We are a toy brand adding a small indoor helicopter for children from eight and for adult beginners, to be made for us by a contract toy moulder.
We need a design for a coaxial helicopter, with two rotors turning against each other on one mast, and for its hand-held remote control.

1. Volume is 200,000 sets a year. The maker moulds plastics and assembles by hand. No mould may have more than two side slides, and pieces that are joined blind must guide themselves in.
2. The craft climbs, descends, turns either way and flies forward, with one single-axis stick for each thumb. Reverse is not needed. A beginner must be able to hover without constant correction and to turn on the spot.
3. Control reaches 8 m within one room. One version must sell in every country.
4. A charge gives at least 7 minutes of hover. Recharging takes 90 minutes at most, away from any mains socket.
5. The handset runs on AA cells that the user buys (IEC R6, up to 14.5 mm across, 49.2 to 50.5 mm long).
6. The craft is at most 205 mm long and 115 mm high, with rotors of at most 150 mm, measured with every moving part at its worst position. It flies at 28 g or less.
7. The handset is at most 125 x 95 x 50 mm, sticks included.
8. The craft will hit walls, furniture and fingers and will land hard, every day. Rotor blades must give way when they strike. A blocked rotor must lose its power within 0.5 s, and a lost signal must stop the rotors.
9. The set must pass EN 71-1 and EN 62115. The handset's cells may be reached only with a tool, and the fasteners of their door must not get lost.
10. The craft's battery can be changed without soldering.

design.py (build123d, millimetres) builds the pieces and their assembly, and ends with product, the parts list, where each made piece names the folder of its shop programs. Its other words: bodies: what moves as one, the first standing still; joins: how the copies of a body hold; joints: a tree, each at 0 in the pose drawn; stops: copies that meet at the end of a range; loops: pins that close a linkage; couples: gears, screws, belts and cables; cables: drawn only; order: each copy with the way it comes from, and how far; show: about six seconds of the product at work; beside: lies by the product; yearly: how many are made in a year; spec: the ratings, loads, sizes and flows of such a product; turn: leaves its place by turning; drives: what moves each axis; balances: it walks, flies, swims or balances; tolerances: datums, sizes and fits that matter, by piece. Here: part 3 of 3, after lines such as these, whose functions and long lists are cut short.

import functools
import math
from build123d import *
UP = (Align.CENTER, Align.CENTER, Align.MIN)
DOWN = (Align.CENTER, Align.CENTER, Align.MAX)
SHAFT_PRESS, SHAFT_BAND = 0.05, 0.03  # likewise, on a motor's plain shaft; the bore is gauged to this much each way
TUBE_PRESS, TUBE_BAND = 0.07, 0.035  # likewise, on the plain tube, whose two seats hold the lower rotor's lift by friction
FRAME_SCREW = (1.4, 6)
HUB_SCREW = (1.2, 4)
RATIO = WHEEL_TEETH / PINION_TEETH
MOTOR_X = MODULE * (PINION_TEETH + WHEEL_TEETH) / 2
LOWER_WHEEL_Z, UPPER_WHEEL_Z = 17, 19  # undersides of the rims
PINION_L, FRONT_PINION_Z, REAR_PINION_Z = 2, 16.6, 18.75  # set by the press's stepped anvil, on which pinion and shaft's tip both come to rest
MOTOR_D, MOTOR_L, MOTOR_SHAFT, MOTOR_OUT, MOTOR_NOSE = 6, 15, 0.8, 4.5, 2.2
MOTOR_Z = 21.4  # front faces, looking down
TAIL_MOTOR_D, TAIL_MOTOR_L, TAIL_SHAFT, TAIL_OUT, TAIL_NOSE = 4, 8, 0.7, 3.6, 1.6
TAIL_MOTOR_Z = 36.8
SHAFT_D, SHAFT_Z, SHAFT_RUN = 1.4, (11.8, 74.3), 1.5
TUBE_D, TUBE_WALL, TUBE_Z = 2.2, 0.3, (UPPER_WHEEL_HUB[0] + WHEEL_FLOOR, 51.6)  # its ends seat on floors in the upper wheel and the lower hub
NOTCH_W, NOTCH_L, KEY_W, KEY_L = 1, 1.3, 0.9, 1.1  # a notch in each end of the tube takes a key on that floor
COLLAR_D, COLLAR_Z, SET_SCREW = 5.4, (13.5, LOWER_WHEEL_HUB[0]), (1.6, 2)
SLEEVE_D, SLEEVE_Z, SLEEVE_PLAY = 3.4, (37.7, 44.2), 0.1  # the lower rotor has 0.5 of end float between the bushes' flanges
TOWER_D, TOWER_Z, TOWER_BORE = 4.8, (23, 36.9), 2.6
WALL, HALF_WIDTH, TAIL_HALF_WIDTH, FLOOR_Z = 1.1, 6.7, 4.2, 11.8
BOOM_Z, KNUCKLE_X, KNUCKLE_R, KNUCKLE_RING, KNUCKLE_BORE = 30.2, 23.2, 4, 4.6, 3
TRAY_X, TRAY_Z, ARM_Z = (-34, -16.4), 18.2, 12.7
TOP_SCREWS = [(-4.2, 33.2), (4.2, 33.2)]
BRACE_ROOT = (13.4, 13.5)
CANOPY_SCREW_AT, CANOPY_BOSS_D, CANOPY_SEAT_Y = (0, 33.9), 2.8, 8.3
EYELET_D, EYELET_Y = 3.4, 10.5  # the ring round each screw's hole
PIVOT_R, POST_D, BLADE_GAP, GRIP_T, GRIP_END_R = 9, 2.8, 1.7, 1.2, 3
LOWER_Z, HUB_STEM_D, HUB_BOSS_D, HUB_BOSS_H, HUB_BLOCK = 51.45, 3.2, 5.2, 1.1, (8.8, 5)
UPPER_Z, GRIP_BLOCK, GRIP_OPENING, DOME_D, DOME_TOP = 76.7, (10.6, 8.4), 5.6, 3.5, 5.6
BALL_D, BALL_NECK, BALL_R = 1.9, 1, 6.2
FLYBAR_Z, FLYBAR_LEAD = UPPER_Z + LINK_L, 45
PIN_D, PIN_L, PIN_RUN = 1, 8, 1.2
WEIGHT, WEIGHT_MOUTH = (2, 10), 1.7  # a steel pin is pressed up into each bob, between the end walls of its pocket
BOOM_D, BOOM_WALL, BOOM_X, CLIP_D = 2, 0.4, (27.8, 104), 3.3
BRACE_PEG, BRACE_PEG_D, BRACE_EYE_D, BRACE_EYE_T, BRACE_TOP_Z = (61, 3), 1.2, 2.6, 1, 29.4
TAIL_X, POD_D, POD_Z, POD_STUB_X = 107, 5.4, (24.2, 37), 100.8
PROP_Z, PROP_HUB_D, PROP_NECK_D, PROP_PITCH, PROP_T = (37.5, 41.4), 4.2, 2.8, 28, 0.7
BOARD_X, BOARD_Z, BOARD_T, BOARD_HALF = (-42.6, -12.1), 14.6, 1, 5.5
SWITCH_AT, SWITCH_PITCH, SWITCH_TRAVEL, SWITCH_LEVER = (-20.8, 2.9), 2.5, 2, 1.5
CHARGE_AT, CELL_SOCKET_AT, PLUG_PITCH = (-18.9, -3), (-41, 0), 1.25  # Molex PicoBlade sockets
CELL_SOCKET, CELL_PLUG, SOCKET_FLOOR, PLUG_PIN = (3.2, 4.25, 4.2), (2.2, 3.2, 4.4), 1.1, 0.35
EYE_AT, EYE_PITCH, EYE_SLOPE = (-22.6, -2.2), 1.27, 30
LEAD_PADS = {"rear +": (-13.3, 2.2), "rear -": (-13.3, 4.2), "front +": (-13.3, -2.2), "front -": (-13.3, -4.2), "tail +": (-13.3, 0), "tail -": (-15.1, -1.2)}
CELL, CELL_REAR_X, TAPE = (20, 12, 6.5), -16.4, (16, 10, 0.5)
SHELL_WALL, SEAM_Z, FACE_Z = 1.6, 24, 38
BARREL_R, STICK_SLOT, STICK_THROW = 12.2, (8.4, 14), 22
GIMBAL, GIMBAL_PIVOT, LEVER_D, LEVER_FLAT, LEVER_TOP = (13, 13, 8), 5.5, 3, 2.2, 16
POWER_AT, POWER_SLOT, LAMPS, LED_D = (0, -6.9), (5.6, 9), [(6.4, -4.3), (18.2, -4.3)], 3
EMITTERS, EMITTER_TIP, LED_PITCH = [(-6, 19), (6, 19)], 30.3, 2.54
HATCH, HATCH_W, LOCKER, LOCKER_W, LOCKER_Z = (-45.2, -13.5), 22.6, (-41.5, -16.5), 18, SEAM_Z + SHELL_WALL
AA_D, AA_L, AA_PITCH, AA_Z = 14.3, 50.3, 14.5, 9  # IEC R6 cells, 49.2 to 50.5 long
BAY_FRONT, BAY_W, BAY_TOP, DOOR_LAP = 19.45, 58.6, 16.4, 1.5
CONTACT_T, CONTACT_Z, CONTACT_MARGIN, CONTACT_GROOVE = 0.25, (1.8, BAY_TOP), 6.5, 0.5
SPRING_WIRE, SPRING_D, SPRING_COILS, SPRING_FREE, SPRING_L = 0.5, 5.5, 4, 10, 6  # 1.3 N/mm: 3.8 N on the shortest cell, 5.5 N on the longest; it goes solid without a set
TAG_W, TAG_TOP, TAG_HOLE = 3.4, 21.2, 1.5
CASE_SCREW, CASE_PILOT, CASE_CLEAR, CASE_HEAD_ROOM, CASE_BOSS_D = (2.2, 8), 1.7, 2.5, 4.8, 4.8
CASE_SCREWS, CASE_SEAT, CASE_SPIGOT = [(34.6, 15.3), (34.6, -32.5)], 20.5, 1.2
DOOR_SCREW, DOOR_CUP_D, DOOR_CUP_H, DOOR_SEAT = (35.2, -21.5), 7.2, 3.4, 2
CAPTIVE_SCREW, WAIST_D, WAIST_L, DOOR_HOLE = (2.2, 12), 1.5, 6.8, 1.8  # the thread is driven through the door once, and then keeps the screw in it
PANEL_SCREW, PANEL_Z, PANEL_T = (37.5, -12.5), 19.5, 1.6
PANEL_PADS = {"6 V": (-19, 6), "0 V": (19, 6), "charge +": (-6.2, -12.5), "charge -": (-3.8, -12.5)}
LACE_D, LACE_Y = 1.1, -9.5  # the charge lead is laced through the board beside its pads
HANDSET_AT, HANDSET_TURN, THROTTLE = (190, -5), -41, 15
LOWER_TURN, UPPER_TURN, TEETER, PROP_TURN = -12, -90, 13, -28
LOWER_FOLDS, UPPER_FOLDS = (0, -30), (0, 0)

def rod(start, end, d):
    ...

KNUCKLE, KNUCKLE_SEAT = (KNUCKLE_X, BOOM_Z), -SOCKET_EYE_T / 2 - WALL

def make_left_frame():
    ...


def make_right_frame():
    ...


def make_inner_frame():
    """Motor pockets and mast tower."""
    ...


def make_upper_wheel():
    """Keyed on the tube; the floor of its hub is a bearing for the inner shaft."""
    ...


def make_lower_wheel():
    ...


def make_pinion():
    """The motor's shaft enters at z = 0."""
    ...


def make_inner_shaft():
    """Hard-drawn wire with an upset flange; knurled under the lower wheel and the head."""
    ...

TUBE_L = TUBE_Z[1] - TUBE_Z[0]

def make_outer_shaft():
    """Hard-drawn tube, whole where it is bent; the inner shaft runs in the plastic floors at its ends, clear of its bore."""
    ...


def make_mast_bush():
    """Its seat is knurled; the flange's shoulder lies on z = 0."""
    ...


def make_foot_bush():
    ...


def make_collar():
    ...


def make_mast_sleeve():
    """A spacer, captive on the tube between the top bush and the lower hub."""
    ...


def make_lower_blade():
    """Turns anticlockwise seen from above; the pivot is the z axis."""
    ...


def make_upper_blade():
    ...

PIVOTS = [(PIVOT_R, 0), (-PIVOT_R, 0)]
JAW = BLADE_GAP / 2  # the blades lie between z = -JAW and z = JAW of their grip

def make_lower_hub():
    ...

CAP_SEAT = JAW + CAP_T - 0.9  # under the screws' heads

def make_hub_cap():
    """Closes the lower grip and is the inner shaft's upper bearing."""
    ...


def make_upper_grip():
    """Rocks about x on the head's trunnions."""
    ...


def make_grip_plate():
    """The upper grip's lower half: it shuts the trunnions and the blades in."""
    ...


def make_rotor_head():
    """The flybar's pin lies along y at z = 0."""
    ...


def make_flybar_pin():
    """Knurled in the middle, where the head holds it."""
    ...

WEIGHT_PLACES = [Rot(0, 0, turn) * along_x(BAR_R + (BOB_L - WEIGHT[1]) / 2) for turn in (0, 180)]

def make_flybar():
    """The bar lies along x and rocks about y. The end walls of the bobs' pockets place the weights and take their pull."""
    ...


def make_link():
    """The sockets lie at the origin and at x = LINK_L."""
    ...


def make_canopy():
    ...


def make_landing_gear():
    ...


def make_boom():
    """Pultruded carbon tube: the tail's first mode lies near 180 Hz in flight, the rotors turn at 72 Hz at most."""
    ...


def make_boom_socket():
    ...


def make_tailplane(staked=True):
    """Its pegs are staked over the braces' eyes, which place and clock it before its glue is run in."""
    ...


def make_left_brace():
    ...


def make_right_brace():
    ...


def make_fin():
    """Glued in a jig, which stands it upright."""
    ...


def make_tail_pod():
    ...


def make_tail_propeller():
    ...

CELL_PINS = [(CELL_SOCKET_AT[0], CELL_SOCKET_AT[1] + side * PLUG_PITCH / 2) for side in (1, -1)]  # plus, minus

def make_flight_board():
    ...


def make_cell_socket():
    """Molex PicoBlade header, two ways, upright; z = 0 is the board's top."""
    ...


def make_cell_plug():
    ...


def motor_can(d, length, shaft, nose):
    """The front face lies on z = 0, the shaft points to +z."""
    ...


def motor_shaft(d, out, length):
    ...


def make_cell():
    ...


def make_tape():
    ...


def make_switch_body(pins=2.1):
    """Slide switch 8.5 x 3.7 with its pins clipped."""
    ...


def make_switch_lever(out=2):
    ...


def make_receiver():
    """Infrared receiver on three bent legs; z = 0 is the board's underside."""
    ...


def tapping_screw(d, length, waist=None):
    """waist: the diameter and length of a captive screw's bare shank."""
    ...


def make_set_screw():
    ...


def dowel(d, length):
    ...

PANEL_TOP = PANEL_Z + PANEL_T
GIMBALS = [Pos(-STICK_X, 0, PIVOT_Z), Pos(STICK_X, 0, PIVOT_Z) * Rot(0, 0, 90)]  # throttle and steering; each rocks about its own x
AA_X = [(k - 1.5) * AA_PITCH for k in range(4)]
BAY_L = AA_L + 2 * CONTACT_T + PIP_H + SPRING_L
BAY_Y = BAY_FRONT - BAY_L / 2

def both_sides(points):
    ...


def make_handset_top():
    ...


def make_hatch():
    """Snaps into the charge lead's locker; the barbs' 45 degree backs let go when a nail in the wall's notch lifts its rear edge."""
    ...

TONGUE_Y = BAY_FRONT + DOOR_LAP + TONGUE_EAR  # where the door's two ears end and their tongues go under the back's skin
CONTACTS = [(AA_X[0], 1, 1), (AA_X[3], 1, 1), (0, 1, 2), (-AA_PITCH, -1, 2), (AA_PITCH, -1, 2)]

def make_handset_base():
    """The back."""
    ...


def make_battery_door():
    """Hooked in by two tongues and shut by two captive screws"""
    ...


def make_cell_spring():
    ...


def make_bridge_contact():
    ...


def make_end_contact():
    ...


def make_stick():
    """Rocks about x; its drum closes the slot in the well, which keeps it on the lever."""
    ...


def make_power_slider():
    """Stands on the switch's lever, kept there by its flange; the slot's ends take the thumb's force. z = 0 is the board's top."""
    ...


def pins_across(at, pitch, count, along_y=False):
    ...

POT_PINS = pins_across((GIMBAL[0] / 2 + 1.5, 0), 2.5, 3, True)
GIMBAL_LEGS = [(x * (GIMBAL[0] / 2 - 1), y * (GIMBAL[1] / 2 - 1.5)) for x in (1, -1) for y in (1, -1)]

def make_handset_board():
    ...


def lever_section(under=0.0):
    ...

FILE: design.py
def make_gimbal():
    """One-axis stick potentiometer; its lever rocks about x."""
    with BuildPart() as gimbal:
        with Locations((0, 0, -GIMBAL_PIVOT)):
            Box(*GIMBAL, align=UP)
            with Locations((GIMBAL[0] / 2 + 1.5, 0, 0.5)):
                Box(3, 9.5, 9, align=UP)
            with Locations(*POT_PINS, *GIMBAL_LEGS):
                Cylinder(0.35, PANEL_T + 1.2, align=DOWN)
            with Locations(*POT_PINS):
                Cylinder(0.35, 1, align=UP)
        with Locations((0, 0, -2.5)):
            Box(LEVER_D + 0.2, 8, 6, align=UP, mode=Mode.SUBTRACT)
        add(rod((-5.5, 0, 0), (5.5, 0, 0), LEVER_D + 0.1), mode=Mode.SUBTRACT)
    return gimbal.part


def make_gimbal_lever():
    with BuildPart() as lever:
        extrude(lever_section(), LEVER_TOP)
        add(rod((-5.45, 0, 0), (5.45, 0, 0), LEVER_D))
    return lever.part


def led(place):
    """A 3 mm lamp with its tip at that place, on legs that stand in the board; z = 0 is the board's top."""
    heel = place * Pos(0, 0, -5.2)
    with BuildPart() as lamp:
        with Locations(heel):
            Cylinder(LED_D / 2, 5.2, align=UP)
            fillet(lamp.edges().sort_by(Axis(place))[-1], 1.4)
            Cylinder(LED_D / 2 + 0.4, 1, align=UP)
        for x, _ in pins_across((0, 0), LED_PITCH, 2):
            add(rod((x, 0, -PANEL_T - 1), (x, 0, heel.position.Z + 0.3), 0.5))
            if heel.position.Y:
                add(rod((x, -0.3, heel.position.Z), (x, heel.position.Y + 0.3, heel.position.Z), 0.45))
    return lamp.part


def make_aa_cell():
    with BuildPart() as cell:
        Cylinder(AA_D / 2, AA_L - 1.2, align=UP)
        chamfer(cell.edges().filter_by(GeomType.CIRCLE), 0.4)
        Cylinder(2.55, AA_L, align=UP)
    return cell.part


def make_charge_plug():
    """Molex PicoBlade housing, two ways."""
    with BuildPart() as plug:
        Box(4.2, 4, 2.4, align=UP)
        with Locations((0, 0, 2.4)):
            Box(1, 3, 0.6, align=UP)
    return plug.part


# ---------------------------------------------------------------- places

LOWER = Pos(0, 0, LOWER_Z) * Rot(0, 0, LOWER_TURN)
HEAD = Pos(0, 0, FLYBAR_Z) * Rot(0, 0, UPPER_TURN - FLYBAR_LEAD)
FLYBAR = HEAD * Rot(0, TEETER, 0)
ROCK = math.degrees(math.asin(math.sin(math.radians(TEETER)) * math.sin(math.radians(FLYBAR_LEAD))))
GRIP = Pos(0, 0, UPPER_Z) * Rot(0, 0, UPPER_TURN) * Rot(ROCK, 0, 0)
LOWER_BLADES = [LOWER * Rot(0, 0, 180 * k) * Pos(PIVOT_R, 0, 0) * Rot(0, 0, fold) for k, fold in enumerate(LOWER_FOLDS)]
UPPER_BLADES = [GRIP * Rot(0, 0, 180 * k) * Pos(PIVOT_R, 0, 0) * Rot(0, 0, fold) for k, fold in enumerate(UPPER_FOLDS)]
BAR_BALLS = [(FLYBAR * Rot(0, 0, FLYBAR_LEAD + side * 90) * Pos(BALL_R, 0, 0)).position for side in (1, -1)]
GRIP_BALLS = [(GRIP * Pos(0, side * BALL_R, 0)).position for side in (1, -1)]
LINKS = [Plane(top, x_dir=low - top, z_dir=(low - top).cross(Vector(0, 1, 0))).location for top, low in zip(BAR_BALLS, GRIP_BALLS)]
MOTORS = [Pos(x, 0, MOTOR_Z) * Rot(180, 0, 0) for x in (MOTOR_X, -MOTOR_X)]
TAIL_MOTOR = Pos(TAIL_X, 0, TAIL_MOTOR_Z)
SWITCH = Pos(*SWITCH_AT, BOARD_Z) * Rot(180, 0, 0)
TUBE_TURN = Rot(0, 0, LOWER_TURN)
CELL_X, CELL_Z = CELL_REAR_X - CELL[0] / 2, TRAY_Z + TAPE[2]
HANDSET = Pos(*HANDSET_AT, 0) * Rot(0, 0, HANDSET_TURN)
STICK_BASES = [HANDSET * place for place in GIMBALS]
STICKS = [STICK_BASES[0] * Rot(-THROTTLE, 0, 0), STICK_BASES[1]]
POWER = HANDSET * Pos(*POWER_AT, PANEL_TOP) * Rot(0, 0, 90)
CONTACT_PLACES = [HANDSET * Pos(x, BAY_Y + end * BAY_L / 2, 0) * Rot(0, 0, 90 - 90 * end) * Rot(90, 0, 0) for x, end, _ in CONTACTS]
# The cells lie plus forward and plus back by turns, each on a spring.
SPRING_PLACES = [HANDSET * Pos(x, BAY_Y, AA_Z) * Rot(90 if k % 2 else -90, 0, 0) * Pos(0, 0, CONTACT_T - BAY_L / 2) for k, x in enumerate(AA_X)]
AA_PLACES = [place * Pos(0, 0, SPRING_L) for place in SPRING_PLACES]
CELL_PLUG_AT = (*CELL_SOCKET_AT, BOARD_Z + BOARD_T + SOCKET_FLOOR)
PLUG_AT = (-1, -25, LOCKER_Z)


def from_left(at, y):
    return Pos(at[0], y, at[1]) * Rot(90, 0, 0)


def point(place, x=0, y=0, z=0):
    return list((place * Pos(x, y, z)).position)


def direction(place, x=0, y=0, z=0):
    return list((place * Pos(x, y, z)).position - place.position)


if __name__ == "__main__":
    frame_screw, hub_screw = tapping_screw(*FRAME_SCREW), tapping_screw(*HUB_SCREW)
    bush, pinion, link, weight = make_mast_bush(), make_pinion(), make_link(), dowel(*WEIGHT)
    lower_blade, upper_blade = make_lower_blade(), make_upper_blade()
    can, motor_pin = motor_can(MOTOR_D, MOTOR_L, MOTOR_SHAFT, MOTOR_NOSE), motor_shaft(MOTOR_SHAFT, MOTOR_OUT, MOTOR_L)
    switch_body, switch_lever, case_screw = make_switch_body(), make_switch_lever(), tapping_screw(*CASE_SCREW)
    gimbal, gimbal_lever, stick, aa_cell = make_gimbal(), make_gimbal_lever(), make_stick(), make_aa_cell()
    end_contact, bridge_contact, cell_spring = make_end_contact(), make_bridge_contact(), make_cell_spring()
    door_screw = tapping_screw(*CAPTIVE_SCREW, (WAIST_D, WAIST_L))
    lamp, emitter = led(Pos(0, 0, FACE_Z + 1.1 - PANEL_TOP)), led(Pos(0, EMITTER_TIP - EMITTERS[0][1], SEAM_Z - PANEL_TOP) * Rot(-90, 0, 0))
    assembly = Compound(children=[
        Location() * make_right_frame(),  # Right frame-1
        Location() * make_left_frame(),  # Left frame-1
        Location() * make_inner_frame(),  # Inner frame-1
        Location() * make_landing_gear(),  # Landing gear-1
        Location() * make_canopy(),  # Canopy-1
        *[from_left(at, -HALF_WIDTH) * frame_screw for at in TOP_SCREWS],  # Frame screw
        from_left(KNUCKLE, KNUCKLE_SEAT) * frame_screw,  # Frame screw-3
        from_left(BRACE_ROOT, -HALF_WIDTH - BRACE_EYE_T) * frame_screw,  # Frame screw-4
        from_left(BRACE_ROOT, HALF_WIDTH + BRACE_EYE_T) * Rot(180, 0, 0) * frame_screw,  # Frame screw-5
        from_left(CANOPY_SCREW_AT, -EYELET_Y) * frame_screw,  # Frame screw-6
        from_left(CANOPY_SCREW_AT, EYELET_Y) * Rot(180, 0, 0) * frame_screw,  # Frame screw-7
        Pos(0, 0, TOWER_Z[1]) * bush,  # Mast bush-1
        Pos(0, 0, TOWER_Z[0]) * Rot(180, 0, 0) * bush,  # Mast bush-2
        Pos(0, 0, FLOOR_Z + WALL) * make_foot_bush(),  # Foot bush-1
        *[place * can for place in MOTORS],  # Main motor can
        *[place * motor_pin for place in MOTORS],  # Main motor shaft
        Pos(MOTOR_X, 0, REAR_PINION_Z + PINION_L) * Rot(0, 0, -RATIO * LOWER_TURN) * Rot(180, 0, 0) * pinion,  # Pinion-1
        Pos(-MOTOR_X, 0, FRONT_PINION_Z + PINION_L) * Rot(180, 0, 0) * pinion,  # Pinion-2
        Pos(0, 0, UPPER_WHEEL_Z) * TUBE_TURN * make_upper_wheel(),  # Upper wheel-1
        Pos(0, 0, LOWER_WHEEL_Z) * make_lower_wheel(),  # Lower wheel-1
        Pos(0, 0, TUBE_Z[0]) * TUBE_TURN * make_outer_shaft(),  # Outer shaft-1
        Pos(0, 0, SHAFT_Z[0]) * make_inner_shaft(),  # Inner shaft-1
        Pos(0, 0, sum(COLLAR_Z) / 2) * Rot(0, 0, -90) * make_collar(),  # Collar-1
        from_left((0, sum(COLLAR_Z) / 2), -SHAFT_D / 2 - SET_SCREW[1]) * make_set_screw(),  # Set screw-1
        Pos(0, 0, SLEEVE_Z[0]) * make_mast_sleeve(),  # Mast sleeve-1
        LOWER * make_lower_hub(),  # Lower hub-1
        LOWER * make_hub_cap(),  # Hub cap-1
        *[LOWER * Pos(x, y, CAP_SEAT) * hub_screw for x, y in PIVOTS],  # Hub screw
        *[place * lower_blade for place in LOWER_BLADES],  # Lower blade
        HEAD * make_rotor_head(),  # Rotor head-1
        HEAD * Pos(0, PIN_L / 2, 0) * Rot(90, 0, 0) * make_flybar_pin(),  # Flybar pin-1
        GRIP * make_upper_grip(),  # Upper grip-1
        GRIP * make_grip_plate(),  # Grip plate-1
        *[GRIP * Pos(x, y, 0.3 - JAW - GRIP_T) * Rot(180, 0, 0) * hub_screw for x, y in PIVOTS],  # Hub screw
        *[place * upper_blade for place in UPPER_BLADES],  # Upper blade
        FLYBAR * make_flybar(),  # Flybar-1
        *[FLYBAR * place * weight for place in WEIGHT_PLACES],  # Flybar weight
        *[place * link for place in LINKS],  # Link
        Location() * make_boom_socket(),  # Boom socket-1
        Location() * make_boom(),  # Boom-1
        Location() * make_tailplane(),  # Tailplane-1
        Location() * make_left_brace(),  # Left brace-1
        Location() * make_right_brace(),  # Right brace-1
        Location() * make_fin(),  # Fin-1
        Location() * make_tail_pod(),  # Tail pod-1
        TAIL_MOTOR * motor_can(TAIL_MOTOR_D, TAIL_MOTOR_L, TAIL_SHAFT, TAIL_NOSE),  # Tail motor can-1
        TAIL_MOTOR * motor_shaft(TAIL_SHAFT, TAIL_OUT, TAIL_MOTOR_L),  # Tail motor shaft-1
        Pos(TAIL_X, 0, PROP_Z[0]) * Rot(0, 0, PROP_TURN) * make_tail_propeller(),  # Tail propeller-1
        Pos(0, 0, BOARD_Z) * make_flight_board(),  # Flight board-1
        SWITCH * switch_body,  # Switch body-1
        SWITCH * Pos(SWITCH_TRAVEL / 2, 0, 0) * switch_lever,  # Switch lever-1
        Pos(*EYE_AT, BOARD_Z) * make_receiver(),  # Receiver-1
        Pos(*CELL_SOCKET_AT, BOARD_Z + BOARD_T) * make_cell_socket(),  # Cell socket-1
        Pos(*CELL_PLUG_AT) * make_cell_plug(),  # Cell plug-1
        Pos(sum(TRAY_X) / 2, 0, TRAY_Z) * make_tape(),  # Cell tape-1
        Pos(CELL_X, 0, CELL_Z) * make_cell(),  # Cell-1
        HANDSET * make_handset_base(),  # Handset base-1
        HANDSET * make_handset_top(),  # Handset top-1
        HANDSET * make_hatch(),  # Hatch-1
        HANDSET * make_battery_door(),  # Battery door-1
        *[HANDSET * Pos(x, y, CASE_SEAT) * Rot(180, 0, 0) * case_screw for x, y in both_sides(CASE_SCREWS)],  # Case screw
        *[HANDSET * Pos(x, y, DOOR_SEAT) * Rot(180, 0, 0) * door_screw for x, y in both_sides([DOOR_SCREW])],  # Door screw
        *[HANDSET * Pos(x, y, PANEL_TOP) * case_screw for x, y in both_sides([PANEL_SCREW])],  # Case screw
        *[place * end_contact for place in CONTACT_PLACES[:2]],  # End contact
        *[place * bridge_contact for place in CONTACT_PLACES[2:]],  # Bridge contact
        *[place * cell_spring for place in SPRING_PLACES],  # Cell spring
        *[place * aa_cell for place in AA_PLACES],  # AA cell
        HANDSET * Pos(0, 0, PANEL_Z) * make_handset_board(),  # Handset board-1
        STICK_BASES[0] * gimbal,  # Throttle pot body-1
        STICKS[0] * gimbal_lever,  # Throttle pot lever-1
        STICK_BASES[1] * gimbal,  # Steering pot body-1
        STICKS[1] * gimbal_lever,  # Steering pot lever-1
        *[place * stick for place in STICKS],  # Stick
        POWER * switch_body,  # Switch body-2
        POWER * Pos(-SWITCH_TRAVEL / 2, 0, 0) * switch_lever,  # Switch lever-2
        POWER * Pos(-SWITCH_TRAVEL / 2, 0, 0) * make_power_slider(),  # Power slider-1
        HANDSET * Pos(*LAMPS[0], PANEL_TOP) * lamp,  # Power lamp-1
        HANDSET * Pos(*LAMPS[1], PANEL_TOP) * lamp,  # Charge lamp-1
        *[HANDSET * Pos(*at, PANEL_TOP) * emitter for at in EMITTERS],  # Emitter
        HANDSET * Pos(*PLUG_AT) * make_charge_plug(),  # Charge plug-1
    ])


def made(name, material, finish="black plastic", **more):
    return {name: {"folder": name.lower().replace(" ", "_"), "material": material, "finish": finish, **more}}


def bought(name, what, material, finish, grams, **more):
    return {name: {"bought": what, "material": material, "finish": finish, "grams": grams, **more}}


def hinge(name, on, moves, place, axis=(0, 0, 1), **more):
    return {"name": name, "type": "hinge", "on": on, "moves": moves, "at": point(place), "axis": direction(place, *axis), **more}


def gauged(d, z, size):
    """The limits of a round face about the piece's z axis."""
    return {"features": [{"at": [0, 0, z], "d": d, "size": size}]}


def put(copies, way=None, travel=0):
    step = {"put": [copies] if isinstance(copies, str) else copies}
    return {**step, "from": list(way), "travel": travel} if way else step


def lead(d, finish, *points):
    """A cable on the frame through (point, direction) pairs."""
    return {"d": d, "finish": finish, "through": [["frame", list(at), list(way)] for at, way in points]}


ABOVE, BELOW, LEFT, RIGHT, AHEAD, BEHIND = (0, 0, 1), (0, 0, -1), (0, -1, 0), (0, 1, 0), (-1, 0, 0), (1, 0, 0)
MAIN_MOTOR = "coreless motor 6 x 15, shaft 0.8, 3.7 V, 57000 rpm, 1.5 ohm"
TAIL_MOTOR_NAME = "coreless motor 4 x 8, shaft 0.7, 3.4 V, 58000 rpm, 22 ohm"

SLIDE_SWITCH = "slide switch SS12D00, SPDT, 0.5 A, pins clipped"
BLADE_FINISH = "#ff6a4d plastic"
FOLD = (-88, 92)  # a lower blade's swing from straight, between the faces of its grip
TEETER_STOP = 20
BOARD_TOP, MOTOR_CAP = BOARD_Z + BOARD_T, MOTOR_Z + MOTOR_L - 0.4
GRIP_DOWN = direction(GRIP, z=-1)


def pad(name):
    return (*LEAD_PADS[name], BOARD_TOP), BELOW


def cell_lead(finish, pin, y):
    top = CELL_PLUG_AT[2] + CELL_PLUG[2]
    return lead(0.6, finish, ((CELL_REAR_X - CELL[0], y, top + 1.9), AHEAD), ((pin[0] + 2, pin[1], top + 1.9), AHEAD), ((*pin, top), BELOW), ((*pin, BOARD_TOP + SOCKET_FLOOR), BELOW))


def rear_lead(name, finish, x, z):
    return lead(0.6, finish, ((MOTOR_X + x, 0, MOTOR_CAP), (0, 0.6, 0.8)), ((MOTOR_X + x, 2.6, MOTOR_CAP + 0.8), RIGHT), ((MOTOR_X + x, 4.7, 34.4), BELOW), ((4, 4.8, z), AHEAD), ((-8, 4.8, z), AHEAD), ((LEAD_PADS[name][0], 4.7, 23), BELOW), pad(name))


def front_lead(name, finish, x):
    return lead(0.6, finish, ((x - MOTOR_X, 0, MOTOR_CAP), (0, -0.6, 0.8)), ((x - MOTOR_X, -2.6, MOTOR_CAP + 0.8), LEFT), ((x - MOTOR_X, -4.6, 33.5), BELOW), ((LEAD_PADS[name][0], -4.7, 24), BELOW), pad(name))


def tail_lead(name, finish, y):
    groove = TAIL_X - TAIL_MOTOR_D / 2 - 0.22
    return lead(0.25, finish, ((TAIL_X - 0.5, 3 * y, TAIL_MOTOR_Z - TAIL_MOTOR_L + 0.4), BELOW), ((TAIL_X - 1.4, y, 27.4), AHEAD), ((groove, y, 29.5), ABOVE), ((groove - 0.8, y, BOOM_Z), AHEAD),
                ((BOOM_X[0] - 0.3, y, BOOM_Z), AHEAD), ((KNUCKLE_X + 2.5, 1.9 + y, BOOM_Z + 0.3), (-0.3, 0.9, 0.3)), ((KNUCKLE_X, 2.9 + y, BOOM_Z + 2.3), AHEAD), ((14, 4.8, 28 + y), AHEAD), ((-9, 4.8, 28 + y), AHEAD),
                ((-14, 4.5 + y, 23), BELOW), pad(name))


def handset_lead(d, finish, *points):
    return lead(d, finish, *[(point(HANDSET, *at), direction(HANDSET, *way)) for at, way in points])


def battery_lead(name, finish, x):
    hole = (x, BAY_FRONT - CONTACT_T, TAG_TOP - 1.5)
    return handset_lead(1, finish, (hole, LEFT), ((PANEL_PADS[name][0], 11, PANEL_TOP + 3.5), LEFT), ((*PANEL_PADS[name], PANEL_TOP), BELOW))


def charge_lead(name, finish, side):
    """Stowed in the locker, with its plug."""
    (x, pad_y), z, y = PANEL_PADS[name], LOCKER_Z + 2.2, PLUG_AT[1]
    low = LOCKER_Z + 1.2
    return handset_lead(0.8, finish, ((x, pad_y, PANEL_Z + 0.3), BELOW), ((x, (pad_y + LACE_Y) / 2, PANEL_Z - 0.9), RIGHT), ((x, LACE_Y, PANEL_Z + 0.3), ABOVE), ((x, LACE_Y, PANEL_TOP + 1), ABOVE), ((x, LOCKER[1] + 2, z), LEFT), ((x, -32, z), LEFT), ((0, -38 + side, z), BEHIND), ((5.8 - side, -30, z), RIGHT),
                        ((0, -19 - side, z + 2), AHEAD), ((x, -28, z + 2.5), LEFT), ((0, -38 + side, z + 2.5), BEHIND), ((3 - 0.6 * side, -34, low + 1.5), (-0.3, 1, -0.3)), ((PLUG_AT[0] - 0.6 * side, y - 2, low), RIGHT))


def copies(name, *numbers):
    return [f"{name}-{k}" for k in numbers]


SPRUNG_CONTACTS = list(zip(["Bridge contact-2", "Bridge contact-1", "Bridge contact-3", "End contact-2"], copies("Cell spring", 1, 2, 3, 4)))
DOOR_HINGE, DOOR_SWING = point(HANDSET, 0, TONGUE_Y, 0), 55
THROTTLE_POT = "one-axis stick potentiometer 13 x 13, 5 kohm, with friction brake"
STEERING_POT = "one-axis stick potentiometer 13 x 13, 5 kohm, with centring spring"

product = {
    "name": "Toy coaxial helicopter with infrared handset",
    "yearly": 200000,
    "pieces": {
        **made("Right frame", "ABS"), **made("Left frame", "ABS"), **made("Inner frame", "PA6"), **made("Landing gear", "PA6"),
        **made("Canopy", "PP", "#ee1c25 plastic"),
        **made("Mast bush", "phosphor bronze", "bronze"), **made("Foot bush", "PA6", "white plastic"), **made("Collar", "brass C360", "brass"),
        **made("Pinion", "PA6", "white plastic"), **made("Upper wheel", "acetal (POM)", "white plastic"), **made("Lower wheel", "acetal (POM)", "white plastic"),
        **made("Outer shaft", "brass C260", "brass"), **made("Inner shaft", "stainless steel 304", "steel"), **made("Mast sleeve", "PA6"),
        **made("Lower hub", "PA6"), **made("Hub cap", "PA6"), **made("Lower blade", "PP", BLADE_FINISH), **made("Upper blade", "PP", BLADE_FINISH),
        **made("Rotor head", "PA6"), **made("Upper grip", "PA6"), **made("Grip plate", "PA6"), **made("Flybar", "PA6"), **made("Flybar pin", "stainless steel 304", "steel"), **made("Link", "PA6"),
        **made("Boom socket", "PA6"), **made("Tailplane", "PA6", set=True), **made("Left brace", "PA6"), **made("Right brace", "PA6"),
        **made("Fin", "PA6"), **made("Tail pod", "PA6"), **made("Tail propeller", "PA6"),
        **made("Flight board", "FR4", "green"), **made("Cell tape", "foam", "white foam"),
        "Frame screw": {"bought": "TAPPING 1.4x6", "finish": "blackened steel"},
        "Hub screw": {"bought": "TAPPING 1.2x4", "finish": "blackened steel"},
        "Set screw": {"bought": "ISO4026 M1.6x2"},  # set with thread locker
        "Flybar weight": {"bought": "ISO2338 2x10"},
        **bought("Boom", "pultruded carbon fibre tube 2 x 1.2, cut to length", "carbon fibre", "black plastic", 0.24),
        **bought("Cell socket", "Molex PicoBlade header 53047, 2 ways, 2 A", "nylon, tinned bronze pins", "white plastic", 0.06), **bought("Cell plug", "Molex PicoBlade plug, 2 ways, 2 A, on the cell's leads", "nylon, tinned bronze contacts", "white plastic", 0.04),
        **bought("Main motor can", MAIN_MOTOR, "steel, nickel plated", "nickel", 1.6), **bought("Main motor shaft", MAIN_MOTOR, "stainless steel", "steel", 0.087),
        **bought("Tail motor can", TAIL_MOTOR_NAME, "steel, nickel plated", "nickel", 0.42), **bought("Tail motor shaft", TAIL_MOTOR_NAME, "stainless steel", "steel", 0.026),
        **bought("Switch body", SLIDE_SWITCH, "zinc steel", "zinc steel", 0.24), **bought("Switch lever", SLIDE_SWITCH, "pom", "black plastic", 0.04),
        **bought("Receiver", "infrared receiver module 38 kHz, 3 V 0.4 mA, sleeved legs", "epoxy", "black plastic", 0.15),
        **bought("Cell", "lithium polymer pouch cell 651220, 3.7 V, 120 mAh, 15 C, with protection board and thermistor", "foil pouch, lithium polymer", "silver foil", 3.3),  # the thermistor is a PTC in series, so the cell has two leads
        **made("Handset base", "ABS"), **made("Handset top", "ABS"), **made("Hatch", "ABS"), **made("Battery door", "ABS"), **made("Stick", "ABS"), **made("Power slider", "ABS"),
        **made("End contact", "phosphor bronze", "nickel"), **made("Bridge contact", "phosphor bronze", "nickel"), **made("Handset board", "FR4", "green"),
        "Case screw": {"bought": "TAPPING 2.2x8", "finish": "blackened steel"},
        **bought("Door screw", "captive pan head screw for plastics 2.2 x 12, waisted shank", "steel", "blackened steel", 0.35,
                 threads=[{"male": True, "d": CAPTIVE_SCREW[0], "pitch": -1, "from": [0, 0, -WAIST_L], "to": [0, 0, -CAPTIVE_SCREW[1]]}]),
        **made("Cell spring", "spring steel", "nickel"),
        "AA cell": {"bought": "CELL AA", "grams": 23},  # the buyer's own
        **bought("Throttle pot body", THROTTLE_POT, "zinc steel", "zinc steel", 2.6), **bought("Throttle pot lever", THROTTLE_POT, "pom", "white plastic", 0.2),
        **bought("Steering pot body", STEERING_POT, "zinc steel", "zinc steel", 2.6), **bought("Steering pot lever", STEERING_POT, "pom", "white plastic", 0.2),
        **bought("Power lamp", "LED 3 mm, red, 20 mA, long legs", "epoxy", "grey plastic", 0.1), **bought("Charge lamp", "LED 3 mm, green, 20 mA, long legs", "epoxy", "grey plastic", 0.1),
        **bought("Emitter", "infrared LED 3 mm, 940 nm, pulsed, 0.01 W mean, legs bent square", "epoxy", "clear", 0.1),
        **bought("Charge plug", "Molex PicoBlade plug, 2 ways, 1 A, on its lead", "nylon", "white plastic", 0.05),
    },
    "bodies": {
        "frame": ["Right frame-1"],
        "lower rotor": ["Outer shaft-1", "Upper wheel-1", "Mast sleeve-1", "Lower hub-1", "Hub cap-1", "Hub screw-1", "Hub screw-2"],
        "upper rotor": ["Inner shaft-1", "Lower wheel-1", "Collar-1", "Set screw-1", "Rotor head-1", "Flybar pin-1"],
        "grip": ["Upper grip-1", "Grip plate-1", "Hub screw-3", "Hub screw-4"],
        "flybar": ["Flybar-1", "Flybar weight-1", "Flybar weight-2"],
        **{f"link {k}": [f"Link-{k}"] for k in (1, 2)},
        **{f"lower blade {k}": [f"Lower blade-{k}"] for k in (1, 2)},
        **{f"upper blade {k}": [f"Upper blade-{k}"] for k in (1, 2)},
        "rear motor": ["Main motor shaft-1", "Pinion-1"],
        "front motor": ["Main motor shaft-2", "Pinion-2"],
        "tail rotor": ["Tail motor shaft-1", "Tail propeller-1"],
        "switch": ["Switch lever-1"],
        "throttle": ["Throttle pot lever-1", "Stick-1"],
        "steering": ["Steering pot lever-1", "Stick-2"],
        "handset switch": ["Switch lever-2", "Power slider-1"],
    },
    "joins": [
        ["Mast bush-1", "Inner frame-1", "press"], ["Mast bush-2", "Inner frame-1", "press"],
        # The motors are pushed home and get a dab of soft glue at the pocket's mouth, which peels off when one is changed.
        *[[can, seat, how] for can, seat in (("Main motor can-1", "Inner frame-1"), ("Main motor can-2", "Inner frame-1"), ("Tail motor can-1", "Tail pod-1")) for how in ("press", "glue")],
        ["Pinion-1", "Main motor shaft-1", "press"], ["Pinion-2", "Main motor shaft-2", "press"],
        ["Upper wheel-1", "Outer shaft-1", "press"], ["Lower hub-1", "Outer shaft-1", "press"],
        ["Lower wheel-1", "Inner shaft-1", "press"], ["Rotor head-1", "Inner shaft-1", "press"], ["Flybar pin-1", "Rotor head-1", "press"],
        *[[weight, "Flybar-1", how] for weight in copies("Flybar weight", 1, 2) for how in ("glue", "snap")],
        ["Boom-1", "Boom socket-1", "glue"], ["Tailplane-1", "Boom-1", "glue"], ["Fin-1", "Boom-1", "glue"], ["Tail pod-1", "Boom-1", "glue"],
        ["Tail propeller-1", "Tail motor shaft-1", "press"],
        ["Tailplane-1", "Left brace-1", "stake"], ["Tailplane-1", "Right brace-1", "stake"],
        ["Switch body-1", "Flight board-1", "solder"], ["Receiver-1", "Flight board-1", "solder"], ["Cell socket-1", "Flight board-1", "solder"], ["Cell plug-1", "Cell socket-1", "press"],
        ["Cell tape-1", "Right frame-1", "glue"], ["Cell tape-1", "Left frame-1", "glue"], ["Cell-1", "Cell tape-1", "glue"],
        *[[part, "Handset board-1", "solder"] for part in ("Throttle pot body-1", "Steering pot body-1", "Switch body-2", "Power lamp-1", "Charge lamp-1", "Emitter-1", "Emitter-2")],
        ["Stick-1", "Throttle pot lever-1", "press"], ["Stick-2", "Steering pot lever-1", "press"], ["Power slider-1", "Switch lever-2", "press"],  # light push fits, captive under the top
        ["Hatch-1", "Handset top-1", "snap"],
        *[[plate, "Handset base-1", "snap"] for plate in copies("End contact", 1, 2) + copies("Bridge contact", 1, 2, 3)],
        *[[spring, plate, "solder"] for plate, spring in SPRUNG_CONTACTS],
    ],
    # The smooth press fits of the drives: each core pin is ground to its bore, which is checked with pin gauges.
    "tolerances": {
        "Pinion": gauged(MOTOR_SHAFT - SHAFT_PRESS, PINION_L / 2, [-SHAFT_BAND, SHAFT_BAND]),
        "Tail propeller": gauged(TAIL_SHAFT - SHAFT_PRESS, TAIL_OUT / 2, [-SHAFT_BAND, SHAFT_BAND]),
        "Upper wheel": gauged(TUBE_D - TUBE_PRESS, TUBE_Z[0] + NOTCH_L - UPPER_WHEEL_Z, [-TUBE_BAND, TUBE_BAND]),
        "Lower hub": gauged(TUBE_D - TUBE_PRESS, TUBE_Z[1] - NOTCH_L - LOWER_Z, [-TUBE_BAND, TUBE_BAND]),
        "Outer shaft": gauged(TUBE_D, TUBE_L / 2, "js9"),
    },
    "joints": [
        hinge("lower rotor", "frame", "lower rotor", Pos(0, 0, TOWER_Z[1])),
        hinge("upper rotor", "frame", "upper rotor", Pos(0, 0, FLOOR_Z + WALL)),
        hinge("tail rotor", "frame", "tail rotor", TAIL_MOTOR),
        hinge("rear motor", "frame", "rear motor", Pos(MOTOR_X, 0, MOTOR_Z)),
        hinge("front motor", "frame", "front motor", Pos(-MOTOR_X, 0, MOTOR_Z)),
        hinge("flybar", "upper rotor", "flybar", HEAD, (0, 1, 0), range=[-TEETER_STOP - TEETER, TEETER_STOP - TEETER], holds_by="load", after={"upper rotor": 0}),  # it teeters alike at any turn of the rotor
        hinge("grip", "upper rotor", "grip", GRIP, (1, 0, 0)),  # rocks 14 degrees each way, as far as the links take it; it has no stop of its own
        *[{"name": f"link {k}", "type": "ball", "on": "flybar", "moves": f"link {k}", "at": list(at), "axis": direction(place, x=1)} for k, at, place in zip((1, 2), BAR_BALLS, LINKS)],
        *[hinge(f"lower blade {k}", "lower rotor", f"lower blade {k}", place, range=[FOLD[0] - fold, FOLD[1] - fold], holds_by="load") for k, place, fold in zip((1, 2), LOWER_BLADES, LOWER_FOLDS)],
        *[hinge(f"upper blade {k}", "grip", f"upper blade {k}", place, range=[-FOLD[1] - fold, -FOLD[0] - fold], holds_by="load") for k, place, fold in zip((1, 2), UPPER_BLADES, UPPER_FOLDS)],
        {"name": "switch", "type": "slide", "on": "frame", "moves": "switch", "at": point(SWITCH, z=3), "axis": [1, 0, 0], "range": [-SWITCH_TRAVEL, 0]},
        hinge("throttle", "frame", "throttle", STICK_BASES[0], (-1, 0, 0), range=[-STICK_THROW - THROTTLE, STICK_THROW - THROTTLE], holds_by=["Throttle pot body-1", "Throttle pot lever-1"]),
        hinge("steering", "frame", "steering", STICK_BASES[1], (1, 0, 0), range=[-STICK_THROW, STICK_THROW], holds_by=["Steering pot body-1", "Steering pot lever-1"]),
        {"name": "handset switch", "type": "slide", "on": "frame", "moves": "handset switch", "at": point(POWER, z=3), "axis": direction(POWER, x=1), "range": [0, SWITCH_TRAVEL]},
    ],
    "stops": [{"joint": joint, "at": side * STICK_THROW - pose, "between": [stick, "Handset top-1"]} for joint, stick, pose in (("throttle", "Stick-1", THROTTLE), ("steering", "Stick-2", 0)) for side in (1, -1)],
    "loops": [{"between": [f"link {k}", "grip"], "type": "ball", "at": list(at)} for k, at in zip((1, 2), GRIP_BALLS)],
    "couples": [
        {"follows": "rear motor", "drive": "lower rotor", "ratio": -RATIO, "between": ["Pinion-1", "Upper wheel-1"]},
        {"follows": "front motor", "drive": "upper rotor", "ratio": -RATIO, "between": ["Pinion-2", "Lower wheel-1"]},
    ],
    # Main motors: 0.6 mN m/A and 1.5 ohm through 8.43:1 at 90%. Hover takes 0.44 A each for 1.82 mN m at 3,950 rpm; full throttle takes 0.52 A for 2.2 mN m at 4,300 rpm
    # and lifts 1.2 times the craft's weight. The controller's limit of 1.05 A a motor gives the peak; without it a motor at rest would take 1.8 A. Tail: 0.41 mN m/A and 22 ohm.
    "drives": [
        {"joint": "lower rotor", "by": ["Main motor can-1", "Main motor shaft-1"], "rated": 0.0022, "peak": 0.0046, "speed": 25800},
        {"joint": "upper rotor", "by": ["Main motor can-2", "Main motor shaft-2"], "rated": 0.0022, "peak": 0.0046, "speed": 25800},
        {"joint": "tail rotor", "by": ["Tail motor can-1", "Tail motor shaft-1"], "rated": 0.00003, "peak": 0.00006, "speed": 180000},
    ],
    "balances": True,
    "beside": ["Handset base-1"],
    # Two channels, one for each stick: throttle sets the sum of the main motors, steering their difference. The craft flies forward by itself and has no reverse.
    # The controller mixes the tail from both: it runs one way, rising with the throttle above hover, and rests while the steering stick is hard over, so the craft can turn on the spot.
    # VBAT    cell, 3.7 V, 0.95 A in hover (7.6 minutes), 1.8 A at most; its protection board trips at 2 A; red and black leads to a keyed plug in J2, at the board's nose
    #         rear motor (lower rotor): switch Q1, white and black leads to M1; front motor (upper rotor): switch Q2, red and blue leads to M2; tail motor: switch Q3, two enamelled wires through the boom to M3
    #         White and red are plus. Seen from the shaft's end, the rear and the tail motor turn anticlockwise, the front one clockwise: the main pair is one motor, with its leads on opposite terminals.
    #         Q1 and Q2 return through the shunt R7 and are pulsed half a period apart. U1 reads each pulse, limits their duty to 1.05 A a motor and 1.8 A with the tail, and cuts both after 0.3 s at the limit (a blocked rotor).
    #         U1 also reads the tail motor's own voltage in the pauses between Q3's pulses, which it keeps even at full power, and cuts Q3 after 0.3 s without any (a blocked propeller).
    # VSW     VBAT through the slide switch, 15 mA
    # +3V0    regulator U3 from VSW, 15 mA; controller U1, gyro U2 on the board, infrared receiver on its own three legs, lamp
    # CHARGE  socket J1, 4.2 V, 0.12 A from the handset (70 minutes); it reaches the cell only with the switch off. Pin 1 is plus on both sockets and both plugs.
    # Handset: four AA cells, 6 V, 0.22 A at most, through diode D5, fuse F1 and its switch; 3.3 V for the controller and both stick potentiometers; the emitters through Q1; the charger U3 to the charge lead
    # There is no stop button: the controller cuts the motors at zero throttle and when the signal is lost.
    "cables": [
        cell_lead("red pvc", CELL_PINS[0], 1), cell_lead("black pvc", CELL_PINS[1], -1),
        rear_lead("rear +", "white pvc", -1.2, 30), rear_lead("rear -", "black pvc", 1.2, 29.2),
        front_lead("front +", "red pvc", 1.2), front_lead("front -", "blue pvc", -1.2),
        tail_lead("tail +", "red enamel", 0.16), tail_lead("tail -", "copper", -0.16),
        battery_lead("6 V", "red pvc", AA_X[0]), battery_lead("0 V", "black pvc", AA_X[3]),
        charge_lead("charge +", "red pvc", -1), charge_lead("charge -", "black pvc", 1),
    ],
    "order": [
        {"group": "rear motor", "steps": [put(["Main motor can-1", "Main motor shaft-1"]), put("Pinion-1", BELOW, 5)]},
        {"group": "front motor", "steps": [put(["Main motor can-2", "Main motor shaft-2"]), put("Pinion-2", BELOW, 5)]},
        {"group": "tube", "steps": [put("Outer shaft-1"), put("Upper wheel-1", BELOW, 6)]},
        {"group": "shaft", "steps": [put("Inner shaft-1"), put("Lower wheel-1", BELOW, 10), put("Collar-1", BELOW, 8), put("Set screw-1", LEFT, 5)]},
        {"group": "drive", "steps": [
            put("Inner frame-1"), put("Mast bush-1", ABOVE, 5), put("Mast bush-2", BELOW, 8), put("@rear motor", ABOVE, 24), put("@tube", BELOW, 38), put("@front motor", ABOVE, 24),
            put("Mast sleeve-1", ABOVE, 18), put("Lower hub-1", ABOVE, 12), put(["Lower blade-1", "Lower blade-2"], ABOVE, 10), put("Hub cap-1", ABOVE, 6), put(["Hub screw-1", "Hub screw-2"], ABOVE, 8),
            put("@shaft", BELOW, 62), put("Foot bush-1", BELOW, 5)]},
        {"group": "tail motor", "steps": [put(["Tail motor can-1", "Tail motor shaft-1"]), put("Tail propeller-1", ABOVE, 6)]},
        {"group": "pod", "steps": [put("Tail pod-1"), put("@tail motor", ABOVE, 12)]},  # the wires leave by its open stub, and are pushed straight up the boom ahead of it
        {"group": "tail", "steps": [put("Boom-1"), put("Tailplane-1", AHEAD, 42), put("Fin-1", BEHIND, 25), put("@pod", BEHIND, 6), put("Boom socket-1", AHEAD, 12)]},
        {"group": "board", "steps": [put("Flight board-1"), put(["Switch body-1", "Switch lever-1"], BELOW, 6), put("Receiver-1", BELOW, 6), put("Cell socket-1", ABOVE, 5)]},
        {"group": "flybar", "steps": [put("Flybar-1"), put(copies("Flybar weight", 1, 2), direction(FLYBAR, z=-1), 5)]},
        {"group": "head", "steps": [
            put("Rotor head-1"), put("Upper grip-1", ABOVE, 18), put(["Upper blade-1", "Upper blade-2"], GRIP_DOWN, 8), put("Grip plate-1", BELOW, 12), put(["Hub screw-3", "Hub screw-4"], GRIP_DOWN, 8),
            put("@flybar", ABOVE, 10), put("Flybar pin-1", direction(HEAD, y=1), 10), put("Link-1", BEHIND, 5), put("Link-2", AHEAD, 5)]},
        # The six motor leads are soldered on the bench, with the board free on both sides and no cell on it; the cell is plugged in last, under the canopy.
        put("Right frame-1"), put("@drive", LEFT, 25), put("@tail", LEFT, 15), put("@board", LEFT, 20), put("Landing gear-1", LEFT, 30), put("Left frame-1", LEFT, 20),
        put(["Frame screw-1", "Frame screw-2", "Frame screw-3"], LEFT, 12),
        *[{**put(brace, way, 12), "turn": {"at": [BRACE_ROOT[0], 0, BRACE_TOP_Z], "axis": list(RIGHT), "angle": 3.6}} for brace, way in (("Left brace-1", LEFT), ("Right brace-1", RIGHT))],
        put("Frame screw-4", LEFT, 10), put("Frame screw-5", RIGHT, 10),
        put("Cell tape-1", ABOVE, 10), put("Cell-1", ABOVE, 12), put("Cell plug-1", ABOVE, 6), put("@head", ABOVE, 12), put("Canopy-1", AHEAD, 55),
        put("Frame screw-6", LEFT, 12), put("Frame screw-7", RIGHT, 12),
        {"group": "handset board", "steps": [
            put("Handset board-1"), put(["Throttle pot body-1", "Throttle pot lever-1"], ABOVE, 8), put(["Steering pot body-1", "Steering pot lever-1"], ABOVE, 8), put(["Switch body-2", "Switch lever-2"], ABOVE, 6),
            put(["Power lamp-1", "Charge lamp-1", "Emitter-1", "Emitter-2"], ABOVE, 6), *[put(f"Stick-{k}", direction(place, z=1), 12) for k, place in zip((1, 2), STICKS)], put("Power slider-1", ABOVE, 5)]},
        *[{"group": f"contact {k}", "steps": [put(plate), put(spring, direction(place, z=1), 4)]} for k, ((plate, spring), place) in enumerate(zip(SPRUNG_CONTACTS, SPRING_PLACES), 1)],
        {"group": "handset", "steps": [
            put("Handset base-1"), put("End contact-1", BELOW, 24), *[put(f"@contact {k}", BELOW, 24) for k in (1, 2, 3, 4)], put("@handset board", ABOVE, 12), put(copies("Case screw", 5, 6), ABOVE, 12),
            put("Handset top-1", ABOVE, 25), put(copies("Case screw", 1, 2, 3, 4), BELOW, 32), put("Charge plug-1", ABOVE, 16), put("Hatch-1", ABOVE, 12),
            *[put(cell, BELOW, 20) for cell in copies("AA cell", 1, 2, 3, 4)],
            {**put("Battery door-1", direction(HANDSET, y=-math.cos(math.radians(DOOR_SWING)), z=-math.sin(math.radians(DOOR_SWING))), 30), "turn": {"at": DOOR_HINGE, "axis": direction(HANDSET, x=1), "angle": DOOR_SWING}},
            put(copies("Door screw", 1, 2), BELOW, 16)]},
        put("@handset", ABOVE, 20),
    ],
    "show": [
        {"move": {"switch": -SWITCH_TRAVEL, "handset switch": SWITCH_TRAVEL, "throttle": -STICK_THROW - THROTTLE}, "seconds": 0.6},
        {"move": {"lower rotor": 180, "upper rotor": -180, "lower blade 1": -LOWER_FOLDS[0], "lower blade 2": -LOWER_FOLDS[1], "flybar": -TEETER, "throttle": -THROTTLE}, "seconds": 1.2},
        {"move": {"lower rotor": 1080, "upper rotor": -1080, "tail rotor": 1440, "flybar": -2 * TEETER, "throttle": 0}, "seconds": 2, "steady": True},
        {"move": {"lower rotor": 2160, "upper rotor": -1800, "tail rotor": 3240, "flybar": 0, "steering": STICK_THROW}, "seconds": 2.4, "steady": True},
    ],
    "spec": {"grams": 25 + 90 + 4 * 23, "volts": 3.7},
}
